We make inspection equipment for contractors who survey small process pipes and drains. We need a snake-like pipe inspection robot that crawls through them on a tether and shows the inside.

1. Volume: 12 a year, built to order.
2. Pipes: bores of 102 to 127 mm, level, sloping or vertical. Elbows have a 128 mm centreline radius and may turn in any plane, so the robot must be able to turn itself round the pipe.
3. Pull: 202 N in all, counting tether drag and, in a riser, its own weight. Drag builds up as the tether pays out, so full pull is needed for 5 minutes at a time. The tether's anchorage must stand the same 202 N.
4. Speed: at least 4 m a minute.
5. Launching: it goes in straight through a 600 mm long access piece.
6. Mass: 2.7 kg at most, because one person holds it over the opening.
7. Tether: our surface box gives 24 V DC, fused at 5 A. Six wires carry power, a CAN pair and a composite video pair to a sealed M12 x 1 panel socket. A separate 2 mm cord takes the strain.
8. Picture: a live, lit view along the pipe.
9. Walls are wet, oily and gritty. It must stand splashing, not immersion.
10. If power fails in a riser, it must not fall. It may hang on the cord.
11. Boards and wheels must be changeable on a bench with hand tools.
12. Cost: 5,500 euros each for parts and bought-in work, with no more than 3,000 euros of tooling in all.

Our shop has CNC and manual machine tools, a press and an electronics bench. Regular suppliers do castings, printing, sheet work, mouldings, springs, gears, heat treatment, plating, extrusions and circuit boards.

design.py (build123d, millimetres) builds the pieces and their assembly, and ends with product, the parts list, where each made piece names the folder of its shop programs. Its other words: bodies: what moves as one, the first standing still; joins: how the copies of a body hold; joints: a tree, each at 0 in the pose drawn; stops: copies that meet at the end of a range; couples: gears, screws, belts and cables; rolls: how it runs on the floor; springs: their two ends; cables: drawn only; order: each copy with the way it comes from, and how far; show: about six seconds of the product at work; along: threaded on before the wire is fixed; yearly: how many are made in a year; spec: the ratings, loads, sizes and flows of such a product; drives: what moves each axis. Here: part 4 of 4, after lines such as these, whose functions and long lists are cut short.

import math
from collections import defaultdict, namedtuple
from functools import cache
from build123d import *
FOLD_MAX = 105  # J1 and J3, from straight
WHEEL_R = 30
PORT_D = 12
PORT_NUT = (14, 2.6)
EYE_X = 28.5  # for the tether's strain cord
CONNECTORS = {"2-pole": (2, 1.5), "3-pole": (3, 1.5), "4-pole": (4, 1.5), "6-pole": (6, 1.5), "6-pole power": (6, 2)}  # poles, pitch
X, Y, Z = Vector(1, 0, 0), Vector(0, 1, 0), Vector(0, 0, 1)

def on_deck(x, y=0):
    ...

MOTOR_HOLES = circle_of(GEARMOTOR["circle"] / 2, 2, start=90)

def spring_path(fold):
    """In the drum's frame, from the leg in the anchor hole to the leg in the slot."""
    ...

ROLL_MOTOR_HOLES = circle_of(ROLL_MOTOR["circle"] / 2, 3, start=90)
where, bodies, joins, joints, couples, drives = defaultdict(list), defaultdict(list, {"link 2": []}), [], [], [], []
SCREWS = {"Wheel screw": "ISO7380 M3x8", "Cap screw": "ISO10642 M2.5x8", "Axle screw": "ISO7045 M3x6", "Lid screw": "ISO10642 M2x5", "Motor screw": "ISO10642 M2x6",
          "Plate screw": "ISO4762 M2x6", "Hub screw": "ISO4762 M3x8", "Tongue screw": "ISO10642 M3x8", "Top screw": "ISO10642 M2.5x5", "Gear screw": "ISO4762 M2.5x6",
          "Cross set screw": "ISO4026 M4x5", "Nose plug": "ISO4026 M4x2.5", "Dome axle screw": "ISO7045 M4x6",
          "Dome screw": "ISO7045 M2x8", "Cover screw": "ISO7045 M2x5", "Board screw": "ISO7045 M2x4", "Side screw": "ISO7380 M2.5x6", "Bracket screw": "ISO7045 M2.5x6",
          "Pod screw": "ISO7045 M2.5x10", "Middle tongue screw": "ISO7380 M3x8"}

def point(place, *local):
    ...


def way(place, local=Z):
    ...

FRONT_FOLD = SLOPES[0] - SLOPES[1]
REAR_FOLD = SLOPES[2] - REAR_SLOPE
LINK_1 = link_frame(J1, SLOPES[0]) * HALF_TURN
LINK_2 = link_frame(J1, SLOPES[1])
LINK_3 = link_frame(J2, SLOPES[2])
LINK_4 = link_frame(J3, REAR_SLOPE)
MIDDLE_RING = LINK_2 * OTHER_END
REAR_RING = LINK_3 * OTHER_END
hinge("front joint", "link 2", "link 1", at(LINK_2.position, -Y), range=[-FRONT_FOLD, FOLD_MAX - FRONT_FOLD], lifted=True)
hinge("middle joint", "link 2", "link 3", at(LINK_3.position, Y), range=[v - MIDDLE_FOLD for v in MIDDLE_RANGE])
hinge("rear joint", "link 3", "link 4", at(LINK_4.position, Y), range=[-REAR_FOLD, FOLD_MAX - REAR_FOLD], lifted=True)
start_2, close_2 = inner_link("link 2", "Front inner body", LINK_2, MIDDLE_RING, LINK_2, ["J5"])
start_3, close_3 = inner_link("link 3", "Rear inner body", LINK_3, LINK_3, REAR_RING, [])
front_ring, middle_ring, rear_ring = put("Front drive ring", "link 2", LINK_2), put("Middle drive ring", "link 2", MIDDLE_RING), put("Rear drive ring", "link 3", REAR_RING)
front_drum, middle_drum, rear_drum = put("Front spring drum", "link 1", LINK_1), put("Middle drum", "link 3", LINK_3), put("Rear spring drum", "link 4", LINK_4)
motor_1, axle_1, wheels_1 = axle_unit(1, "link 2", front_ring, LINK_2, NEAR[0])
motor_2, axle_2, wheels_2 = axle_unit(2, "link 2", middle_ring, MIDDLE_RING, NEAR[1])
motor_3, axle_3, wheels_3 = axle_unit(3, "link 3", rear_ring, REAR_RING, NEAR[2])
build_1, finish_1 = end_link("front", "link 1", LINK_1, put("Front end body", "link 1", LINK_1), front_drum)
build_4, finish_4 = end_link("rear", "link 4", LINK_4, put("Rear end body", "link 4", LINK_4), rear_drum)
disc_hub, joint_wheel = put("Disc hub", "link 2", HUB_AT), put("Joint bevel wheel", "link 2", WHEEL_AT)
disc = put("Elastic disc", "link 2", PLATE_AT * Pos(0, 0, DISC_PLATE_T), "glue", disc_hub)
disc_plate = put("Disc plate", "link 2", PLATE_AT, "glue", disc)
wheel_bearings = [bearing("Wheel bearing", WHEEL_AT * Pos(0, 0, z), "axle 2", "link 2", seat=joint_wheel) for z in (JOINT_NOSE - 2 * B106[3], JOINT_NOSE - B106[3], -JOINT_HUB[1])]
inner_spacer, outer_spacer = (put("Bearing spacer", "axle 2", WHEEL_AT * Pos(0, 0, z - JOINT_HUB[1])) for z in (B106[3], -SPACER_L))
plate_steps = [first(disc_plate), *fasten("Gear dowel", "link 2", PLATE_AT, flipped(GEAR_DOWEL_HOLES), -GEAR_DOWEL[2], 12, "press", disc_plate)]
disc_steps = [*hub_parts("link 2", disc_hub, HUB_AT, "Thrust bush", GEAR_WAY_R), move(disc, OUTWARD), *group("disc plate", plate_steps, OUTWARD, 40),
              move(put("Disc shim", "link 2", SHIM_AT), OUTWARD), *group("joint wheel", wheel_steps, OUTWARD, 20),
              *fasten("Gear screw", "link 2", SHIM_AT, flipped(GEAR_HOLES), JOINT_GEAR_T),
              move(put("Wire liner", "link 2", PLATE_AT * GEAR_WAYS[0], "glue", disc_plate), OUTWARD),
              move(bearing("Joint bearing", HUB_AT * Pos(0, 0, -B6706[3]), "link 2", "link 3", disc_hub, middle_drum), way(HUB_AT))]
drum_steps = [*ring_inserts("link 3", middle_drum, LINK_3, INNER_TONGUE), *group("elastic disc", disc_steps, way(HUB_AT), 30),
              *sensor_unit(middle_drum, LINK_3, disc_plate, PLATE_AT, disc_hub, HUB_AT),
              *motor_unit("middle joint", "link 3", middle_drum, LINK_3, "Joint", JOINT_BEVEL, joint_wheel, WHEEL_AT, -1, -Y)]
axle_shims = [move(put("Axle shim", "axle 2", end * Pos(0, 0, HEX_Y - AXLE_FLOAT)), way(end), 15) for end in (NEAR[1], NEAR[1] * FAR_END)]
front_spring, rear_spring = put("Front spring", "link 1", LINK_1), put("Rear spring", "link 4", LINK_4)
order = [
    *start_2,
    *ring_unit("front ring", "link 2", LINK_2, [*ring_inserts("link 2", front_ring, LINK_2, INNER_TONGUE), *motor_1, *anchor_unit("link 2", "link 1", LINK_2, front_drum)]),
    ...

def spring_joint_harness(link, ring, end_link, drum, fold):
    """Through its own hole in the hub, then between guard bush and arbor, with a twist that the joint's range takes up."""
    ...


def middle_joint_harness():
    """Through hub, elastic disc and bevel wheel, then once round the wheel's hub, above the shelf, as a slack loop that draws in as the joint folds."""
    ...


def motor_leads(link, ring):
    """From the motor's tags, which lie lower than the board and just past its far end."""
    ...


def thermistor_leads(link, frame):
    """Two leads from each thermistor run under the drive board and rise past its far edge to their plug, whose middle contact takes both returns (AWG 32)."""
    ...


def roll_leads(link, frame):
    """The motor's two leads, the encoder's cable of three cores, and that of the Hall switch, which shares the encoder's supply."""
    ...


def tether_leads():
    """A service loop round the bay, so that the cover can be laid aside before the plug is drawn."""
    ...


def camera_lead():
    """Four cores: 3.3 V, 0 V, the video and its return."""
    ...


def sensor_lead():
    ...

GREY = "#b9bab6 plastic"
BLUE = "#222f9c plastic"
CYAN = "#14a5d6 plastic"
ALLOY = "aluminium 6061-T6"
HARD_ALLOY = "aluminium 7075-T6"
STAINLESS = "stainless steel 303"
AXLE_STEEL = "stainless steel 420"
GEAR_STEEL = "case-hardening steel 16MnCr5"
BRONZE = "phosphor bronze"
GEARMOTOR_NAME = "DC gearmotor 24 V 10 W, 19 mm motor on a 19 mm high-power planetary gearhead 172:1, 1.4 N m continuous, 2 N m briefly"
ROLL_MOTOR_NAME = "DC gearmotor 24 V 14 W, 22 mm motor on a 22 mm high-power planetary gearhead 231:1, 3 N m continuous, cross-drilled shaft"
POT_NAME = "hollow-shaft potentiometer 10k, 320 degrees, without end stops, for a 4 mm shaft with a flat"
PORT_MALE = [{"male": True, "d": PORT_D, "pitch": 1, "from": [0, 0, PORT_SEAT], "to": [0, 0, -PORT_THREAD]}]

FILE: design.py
def made(folder, material, finish, **more):
    return {"folder": folder, "material": material, "finish": finish, **more}


def unit(name, finish, grams, material="steel C45", **more):
    return {"bought": name, "finish": finish, "material": material, "grams": grams, **more}


def connector_name(kind):
    poles, pitch = CONNECTORS[kind]
    return f"Pico-Lock {pitch:.1f} mm keyed socket and plug, {poles} poles, " + ("5 A a pole, AWG 20 to 26" if pitch == 2 else "2 A a pole, AWG 24 to 32")


def face_threads(holes):
    return [{"male": False, "d": 2, "pitch": 0.4, "from": point(hole), "to": point(hole, 0, 0, -4.5)} for hole in holes]


def spring(copy, fold, frame, anchor_link, drum_link):
    path = spring_path(fold)
    return {"copy": copy, "from": [anchor_link, point(frame, *path[0] @ 0)], "to": [drum_link, point(frame, *path[-1] @ 1)]}


def travel(mm):
    """The three axles' turn for that much pipe."""
    return {f"axle {k}": sign * math.degrees(mm / WHEEL_R) for k, sign in ((1, 1), (2, -1), (3, 1))}


product = {
    "name": "Four-link zigzag pipe inspection robot",
    "yearly": 12,
    "pieces": {
        "Front inner body": made("front_inner_body", "PA12", GREY),
        "Rear inner body": made("rear_inner_body", "PA12", GREY),
        "Inner cover": made("inner_cover", "PA12", CYAN),
        "Front end body": made("front_end_body", "PA12", GREY),
        "Rear end body": made("rear_end_body", "PA12", BLUE),
        "Front end cover": made("front_end_cover", "PA12", CYAN),
        "Rear end cover": made("rear_end_cover", "PA12", CYAN),
        "Cord guide": made("cord_guide", "PA12", "black plastic"),
        "Camera pod": made("camera_pod", "PA12", "black plastic"),
        "Front drive ring": made("drive_ring", "PA12", GREY),
        "Rear drive ring": made("drive_ring", "PA12", BLUE),
        "Middle drive ring": made("middle_drive_ring", "PA12", GREY),
        "Middle drum": made("middle_drum", "PA12", GREY),
        "Front spring drum": made("spring_drum", "PA12", GREY),
        "Rear spring drum": made("spring_drum", "PA12", BLUE),
        "Front guard bracket": made("guard_bracket", "PA12", GREY),
        "Rear guard bracket": made("guard_bracket", "PA12", BLUE),
        "Wheel frame": made("wheel_frame", HARD_ALLOY, "aluminium"),
        "Wheel plate": made("wheel_plate", ALLOY, "aluminium"),
        "Hub cap": made("hub_cap", HARD_ALLOY, "aluminium"),
        "Roller": made("roller", "rubber NBR", "black rubber"),
        "Roller core": made("roller_core", "brass C360", "brass"),
        "Dome tyre": made("dome_tyre", "rubber NBR", "black rubber"),
        "Dome hub": made("dome_hub", "acetal (POM)", "black plastic"),
        "Lid": made("lid", ALLOY, "aluminium"),
        "Axle": made("axle", AXLE_STEEL, "stainless steel"),
        "Guard bush": made("guard_bush", BRONZE, "bronze"),
        "Spring arbor": made("spring_arbor", BRONZE, "bronze"),
        "Thrust bush": made("thrust_bush", BRONZE, "bronze"),
        "Bearing spacer": made("bearing_spacer", "brass C360", "brass"),
        "Anchor hub": made("anchor_hub", HARD_ALLOY, "aluminium"),
        "Disc hub": made("disc_hub", HARD_ALLOY, "aluminium"),
        "Disc plate": made("disc_plate", STAINLESS, "stainless steel"),
        "Disc shim": made("disc_shim", "stainless steel 304", "stainless steel"),
        "Elastic disc": made("elastic_disc", "rubber NBR", "black rubber"),
        "Input pinion": made("input_pinion", "brass C360", "brass"),
        "Angle pinion": made("angle_pinion", "brass C360", "brass"),
        "Drive motor mount": made("drive_motor_mount", BRONZE, "bronze"),
        "Joint motor mount": made("joint_motor_mount", BRONZE, "bronze"),
        "Front spring": made("front_spring", "spring steel", "steel"),
        "Rear spring": made("rear_spring", "spring steel", "steel"),
        "Seal washer": made("seal_washer", STAINLESS, "stainless steel"),
        "Roll housing": made("roll_housing", ALLOY, "aluminium"),
        "Roll shaft": made("roll_shaft", STAINLESS, "stainless steel"),
        "Cross axle": made("cross_axle", STAINLESS, "stainless steel"),
        "Inner gasket": made("inner_gasket", "foam", "black rubber"),
        "End gasket": made("end_gasket", "foam", "black rubber"),
        "Drive board": made("drive_board", "FR4", "green plastic"),
        "Roll board": made("roll_board", "FR4", "green plastic"),
        "Sensor board": made("sensor_board", "FR4", "green plastic"),
        "Gearmotor": unit(GEARMOTOR_NAME, "steel", 96, threads=face_threads(MOTOR_HOLES)),
        "Gearmotor shaft": unit(GEARMOTOR_NAME, "steel", 2),
        "Motor thermistor": unit("potted NTC thermistor 10k for bonding to a surface, 6 x 3.5, to 125 C", "black plastic", 0.2, "PA6"),
        "Roll gearmotor": unit(ROLL_MOTOR_NAME, "steel", 125, threads=face_threads(ROLL_MOTOR_HOLES)),
        "Roll gearmotor shaft": unit(ROLL_MOTOR_NAME, "steel", 4),
        "Roll encoder": unit("absolute magnetic encoder 16 mm, 3.3 V, 12 bits, PWM output", "black plastic", 2, "PA6"),
        "Drive bevel pinion": unit("case-hardened bevel pinion m1, 11 teeth, D-bore 4", "steel", 5, GEAR_STEEL),
        "Drive bevel wheel": unit("case-hardened bevel gear m1, 24 teeth, bore 6", "steel", 12, GEAR_STEEL),
        "Joint bevel pinion": unit("case-hardened bevel pinion m0.7, 12 teeth, D-bore 4", "steel", 4, GEAR_STEEL),
        "Joint bevel wheel": unit("case-hardened bevel gear m0.7, 48 teeth, bore 10, with two dowel holes 3 H7", "steel", 25, GEAR_STEEL),
        "Bearing 686 inner ring": {"bought": "BEARING 686"},
        "Bearing 686 outer ring": {"bought": "BEARING 686"},
        "Bearing 6802 inner ring": {"bought": "BEARING 6802"},
        "Bearing 6802 outer ring": {"bought": "BEARING 6802"},
        "Joint bearing inner ring": unit("flanged ball bearing F6706-2RS 30 x 37 x 4", "steel", 3),
        "Joint bearing outer ring": unit("flanged ball bearing F6706-2RS 30 x 37 x 4", "steel", 5),
        "Wheel bearing inner ring": unit("ball bearing MR106-2Z 6 x 10 x 3", "steel", 0.3),
        "Wheel bearing outer ring": unit("ball bearing MR106-2Z 6 x 10 x 3", "steel", 0.5),
        "Lid O-ring": {"bought": "ORING 31x1"},
        "Port washer": unit("rubber sealing washer 12 x 17 x 1.5, NBR", "black rubber", 0.2, "rubber NBR"),
        "Wire liner": unit("nylon cable bush 4 x 3.5 x 7", "white plastic", 0.1, "PA6"),
        "Hub liner": unit("nylon cable bush 4 x 3.5 x 6", "white plastic", 0.1, "PA6"),
        "Gear pin": unit("slotted spring pin ISO 8752, 2 x 10", "blackened steel", 0.2, "spring steel"),
        "Shaft pin": unit("slotted spring pin ISO 8752, 2.5 x 14", "blackened steel", 0.3, "spring steel"),
        "Hub dowel": {"bought": "ISO2338 4x8", "finish": "stainless steel"},
        "Gear dowel": {"bought": "ISO2338 3x6", "finish": "stainless steel"},
        "Index magnet": unit("neodymium disc magnet 3 x 2", "nickel", 0.1),
        "Hall switch": unit("potted Hall switch 3 mm, 3.3 V, push-pull output", "black plastic", 0.2, "PA6"),
        "Feeler stop": unit("tinned crimp end stop 3.5 x 4", "tin", 0.3, "copper"),
        "Dome sleeve": unit("spacer sleeve for M2, 3 x 3.5", "nickel", 0.1, "brass C360"),
        "Hooked feeler": unit("stainless wire rope 0.8 mm, 7 x 7, 56 long", "stainless steel", 0.2, "stainless steel 316", flexible=True),
        "Long feeler": unit("stainless wire rope 0.8 mm, 7 x 7, 68 long", "stainless steel", 0.2, "stainless steel 316", flexible=True),
        "V-ring": unit("V-ring seal VA-16 for a 17 mm shaft, NBR", "black rubber", 0.8, "rubber NBR"),
        "Roller pin": {"bought": "ISO2338 2x22", "finish": "stainless steel"},
        "Axle washer": {"bought": "ISO7089 M3", "finish": "stainless steel"},
        "Axle shim": unit("stainless shim ring 6 x 8 x 0.1, from a set of 0.05 to 0.3", "stainless steel", 0.02, "stainless steel 304"),
        "Pinion clip": {"bought": "DIN6799 3.2"},
        "Potentiometer": unit(POT_NAME, "black plastic", 0.3, "PA6"),
        "Potentiometer rotor": unit(POT_NAME, "white plastic", 0.1, "PA6"),
        "Socket 2-pole": unit(connector_name("2-pole"), "black plastic", 0.3, "PA6"),
        "Plug 2-pole": unit(connector_name("2-pole"), "white plastic", 0.2, "PA6"),
        "Socket 3-pole": unit(connector_name("3-pole"), "black plastic", 0.3, "PA6"),
        "Plug 3-pole": unit(connector_name("3-pole"), "white plastic", 0.2, "PA6"),
        "Socket 4-pole": unit(connector_name("4-pole"), "black plastic", 0.3, "PA6"),
        "Plug 4-pole": unit(connector_name("4-pole"), "white plastic", 0.2, "PA6"),
        "Socket 6-pole": unit(connector_name("6-pole"), "black plastic", 0.3, "PA6"),
        "Plug 6-pole": unit(connector_name("6-pole"), "white plastic", 0.2, "PA6"),
        "Socket 6-pole power": unit(connector_name("6-pole power"), "black plastic", 0.3, "PA6"),
        "Plug 6-pole power": unit(connector_name("6-pole power"), "white plastic", 0.2, "PA6"),
        "Port cap": unit("blanking cap M12 x 1", "#8c8e8e plastic", 1.2, "PA6", threads=PORT_MALE),
        "Tether socket": unit("sealed push-pull panel socket M12 x 1 with a swivel elbow, 6 pins, 60 V 6 A", "nickel", 16, "brass C360", threads=PORT_MALE),
        "Port nut": unit("panel nut M12 x 1, 14 across flats", "nickel", 1.3, "brass C360", threads=[{"male": False, "d": PORT_D, "pitch": 1, "from": [0, 0, 0], "to": [0, 0, -PORT_NUT[1]]}]),
        "Camera": unit("sealed camera module 3.9 x 8 mm with four white LEDs, 3.3 V 0.3 W, composite video with its own return", "black plastic", 0.6, "stainless steel 304"),
        "Feeler sleeve": unit("tinned crimp sleeve 2.5 x 14", "tin", 0.5, "copper"),
        "Insert M2": {"bought": "INSERT M2x3"},
        "Insert M2_5": {"bought": "INSERT M2.5x4"},
        "Insert M3": {"bought": "INSERT M3x4"},
        "Short insert": {"bought": "INSERT M2.5x3"},
        **{kind: {"bought": name, "finish": "stainless steel"} for kind, name in SCREWS.items()}},
    "bodies": dict(bodies),
    "joins": joins,
    "joints": joints,
    "couples": couples,
    "drives": drives,
    "stops": [{"joint": "front joint", "at": -FRONT_FOLD, "between": ["Anchor hub-1", front_drum]},
              {"joint": "front joint", "at": FOLD_MAX - FRONT_FOLD, "between": ["Front end body-1", "Front inner body-1"]},
              {"joint": "rear joint", "at": -REAR_FOLD, "between": ["Anchor hub-2", rear_drum]},
              {"joint": "rear joint", "at": FOLD_MAX - REAR_FOLD, "between": ["Rear end body-1", "Rear inner body-1"]}],
    "springs": [spring(front_spring, FRONT_FOLD, LINK_1, "link 2", "link 1"), spring(rear_spring, REAR_FOLD, LINK_4, "link 3", "link 4")],
    "rolls": {"along": [1, 0, 0], "wheels": [[f"{end} {side} dome", f"Dome tyre-{2 * i + k + 1}"] for i, end in enumerate(("front", "rear")) for k, side in enumerate(("near", "far"))]},
    # Rails. 24 V, 5 A: from the surface box through the tether socket on link 4; the box holds the mains converter, its 5 A fuse, the USB-to-CAN converter,
    #   a differential video receiver and the emergency-off button, which opens this rail and so cuts every drive.
    #   All six drivers at their limit and the logic draw 4.8 A at the tether and 4.0 A through the rear joint, on one 5 A pole and one AWG 22 wire each way.
    #   3.3 V, 0.5 A: an AP63203 on each board, for its STM32 (with an 8 MHz crystal, for CAN), CAN transceiver, sensors and camera.
    # Harness, through each joint: six PTFE wires, one to a pole: 24 V and 0 V (AWG 22), the CAN pair and the video pair (AWG 26).
    #   The video's return meets 0 V only inside the camera, and so carries no motor current.
    # Each motor has a DRV8251A, which mirrors the winding's current, in drive and in slow decay alike, into 2.7 k. That limits it to 0.77 A and is read by the ADC:
    #   2.3 V at rated torque, 3.3 V at a stall. The controller stops a motor that stays at the limit for 2 s.
    # Each of the four motors in the inner links has a thermistor on its can (J6). The controller draws the current in from 55 C and cuts it at 65 C, which the nylon bears:
    #   in still air the closed links give the rated pull for about 6 minutes from cold, and a third of it for good.
    # Drive board of link 2: the motors of axle 1 (J3) and axle 2 (J4), 0.55 A each at rated torque.
    # Drive board of link 3: the middle joint's motor (J3) and that of axle 3 (J4); both potentiometers on the ADC (J5).
    #   J5 has four poles and J6 three, so that their plugs can't be swapped.
    # Roll boards: the 24 V rail on the ADC; the roll motor, its encoder, and the Hall switch that finds the domes level after a start (J3); tether (J2, rear); camera (J4, front).
    # There is no brake and no fan. Without power only the springs and the gearing's friction hold the robot; in a riser it then hangs on the strain cord.
    "cables": [*spring_joint_harness("link 2", LINK_2, "link 1", LINK_1, FRONT_FOLD), *middle_joint_harness(),
               *spring_joint_harness("link 3", REAR_RING, "link 4", LINK_4, REAR_FOLD), *tether_leads(),
               *motor_leads("link 2", LINK_2), *motor_leads("link 2", MIDDLE_RING), *motor_leads("link 3", LINK_3), *motor_leads("link 3", REAR_RING),
               *thermistor_leads("link 2", LINK_2), *thermistor_leads("link 3", LINK_3),
               *roll_leads("link 1", LINK_1), *roll_leads("link 4", LINK_4), camera_lead(), sensor_lead()],
    "order": order,
    "show": [{"move": {"roll": -120, **travel(120)}, "seconds": 1.5},
             {"move": {"front joint": -50, "middle joint": 30, "rear joint": -70}, "seconds": 1.5},
             {"move": {"front roll": 360, "rear roll": 360}, "seconds": 1.5},
             {"move": {"front joint": 0, "middle joint": 0, "rear joint": 0, "roll": 0, **travel(0)}, "seconds": 1.5}],
    "spec": {"grams": 2370, "volts": 24, "size": [None, 82, None],
             "loads": [{"on": "Rear end body-1", "newtons": 202, "way": way(LINK_4, X), "at": point(LINK_4 * on_deck(EYE_X))}, {"joint": "middle joint", "newton_metres": 3.76},
                       *[{"joint": f"axle {k}", "newton_metres": 2.05} for k in (1, 2, 3)]]},
}
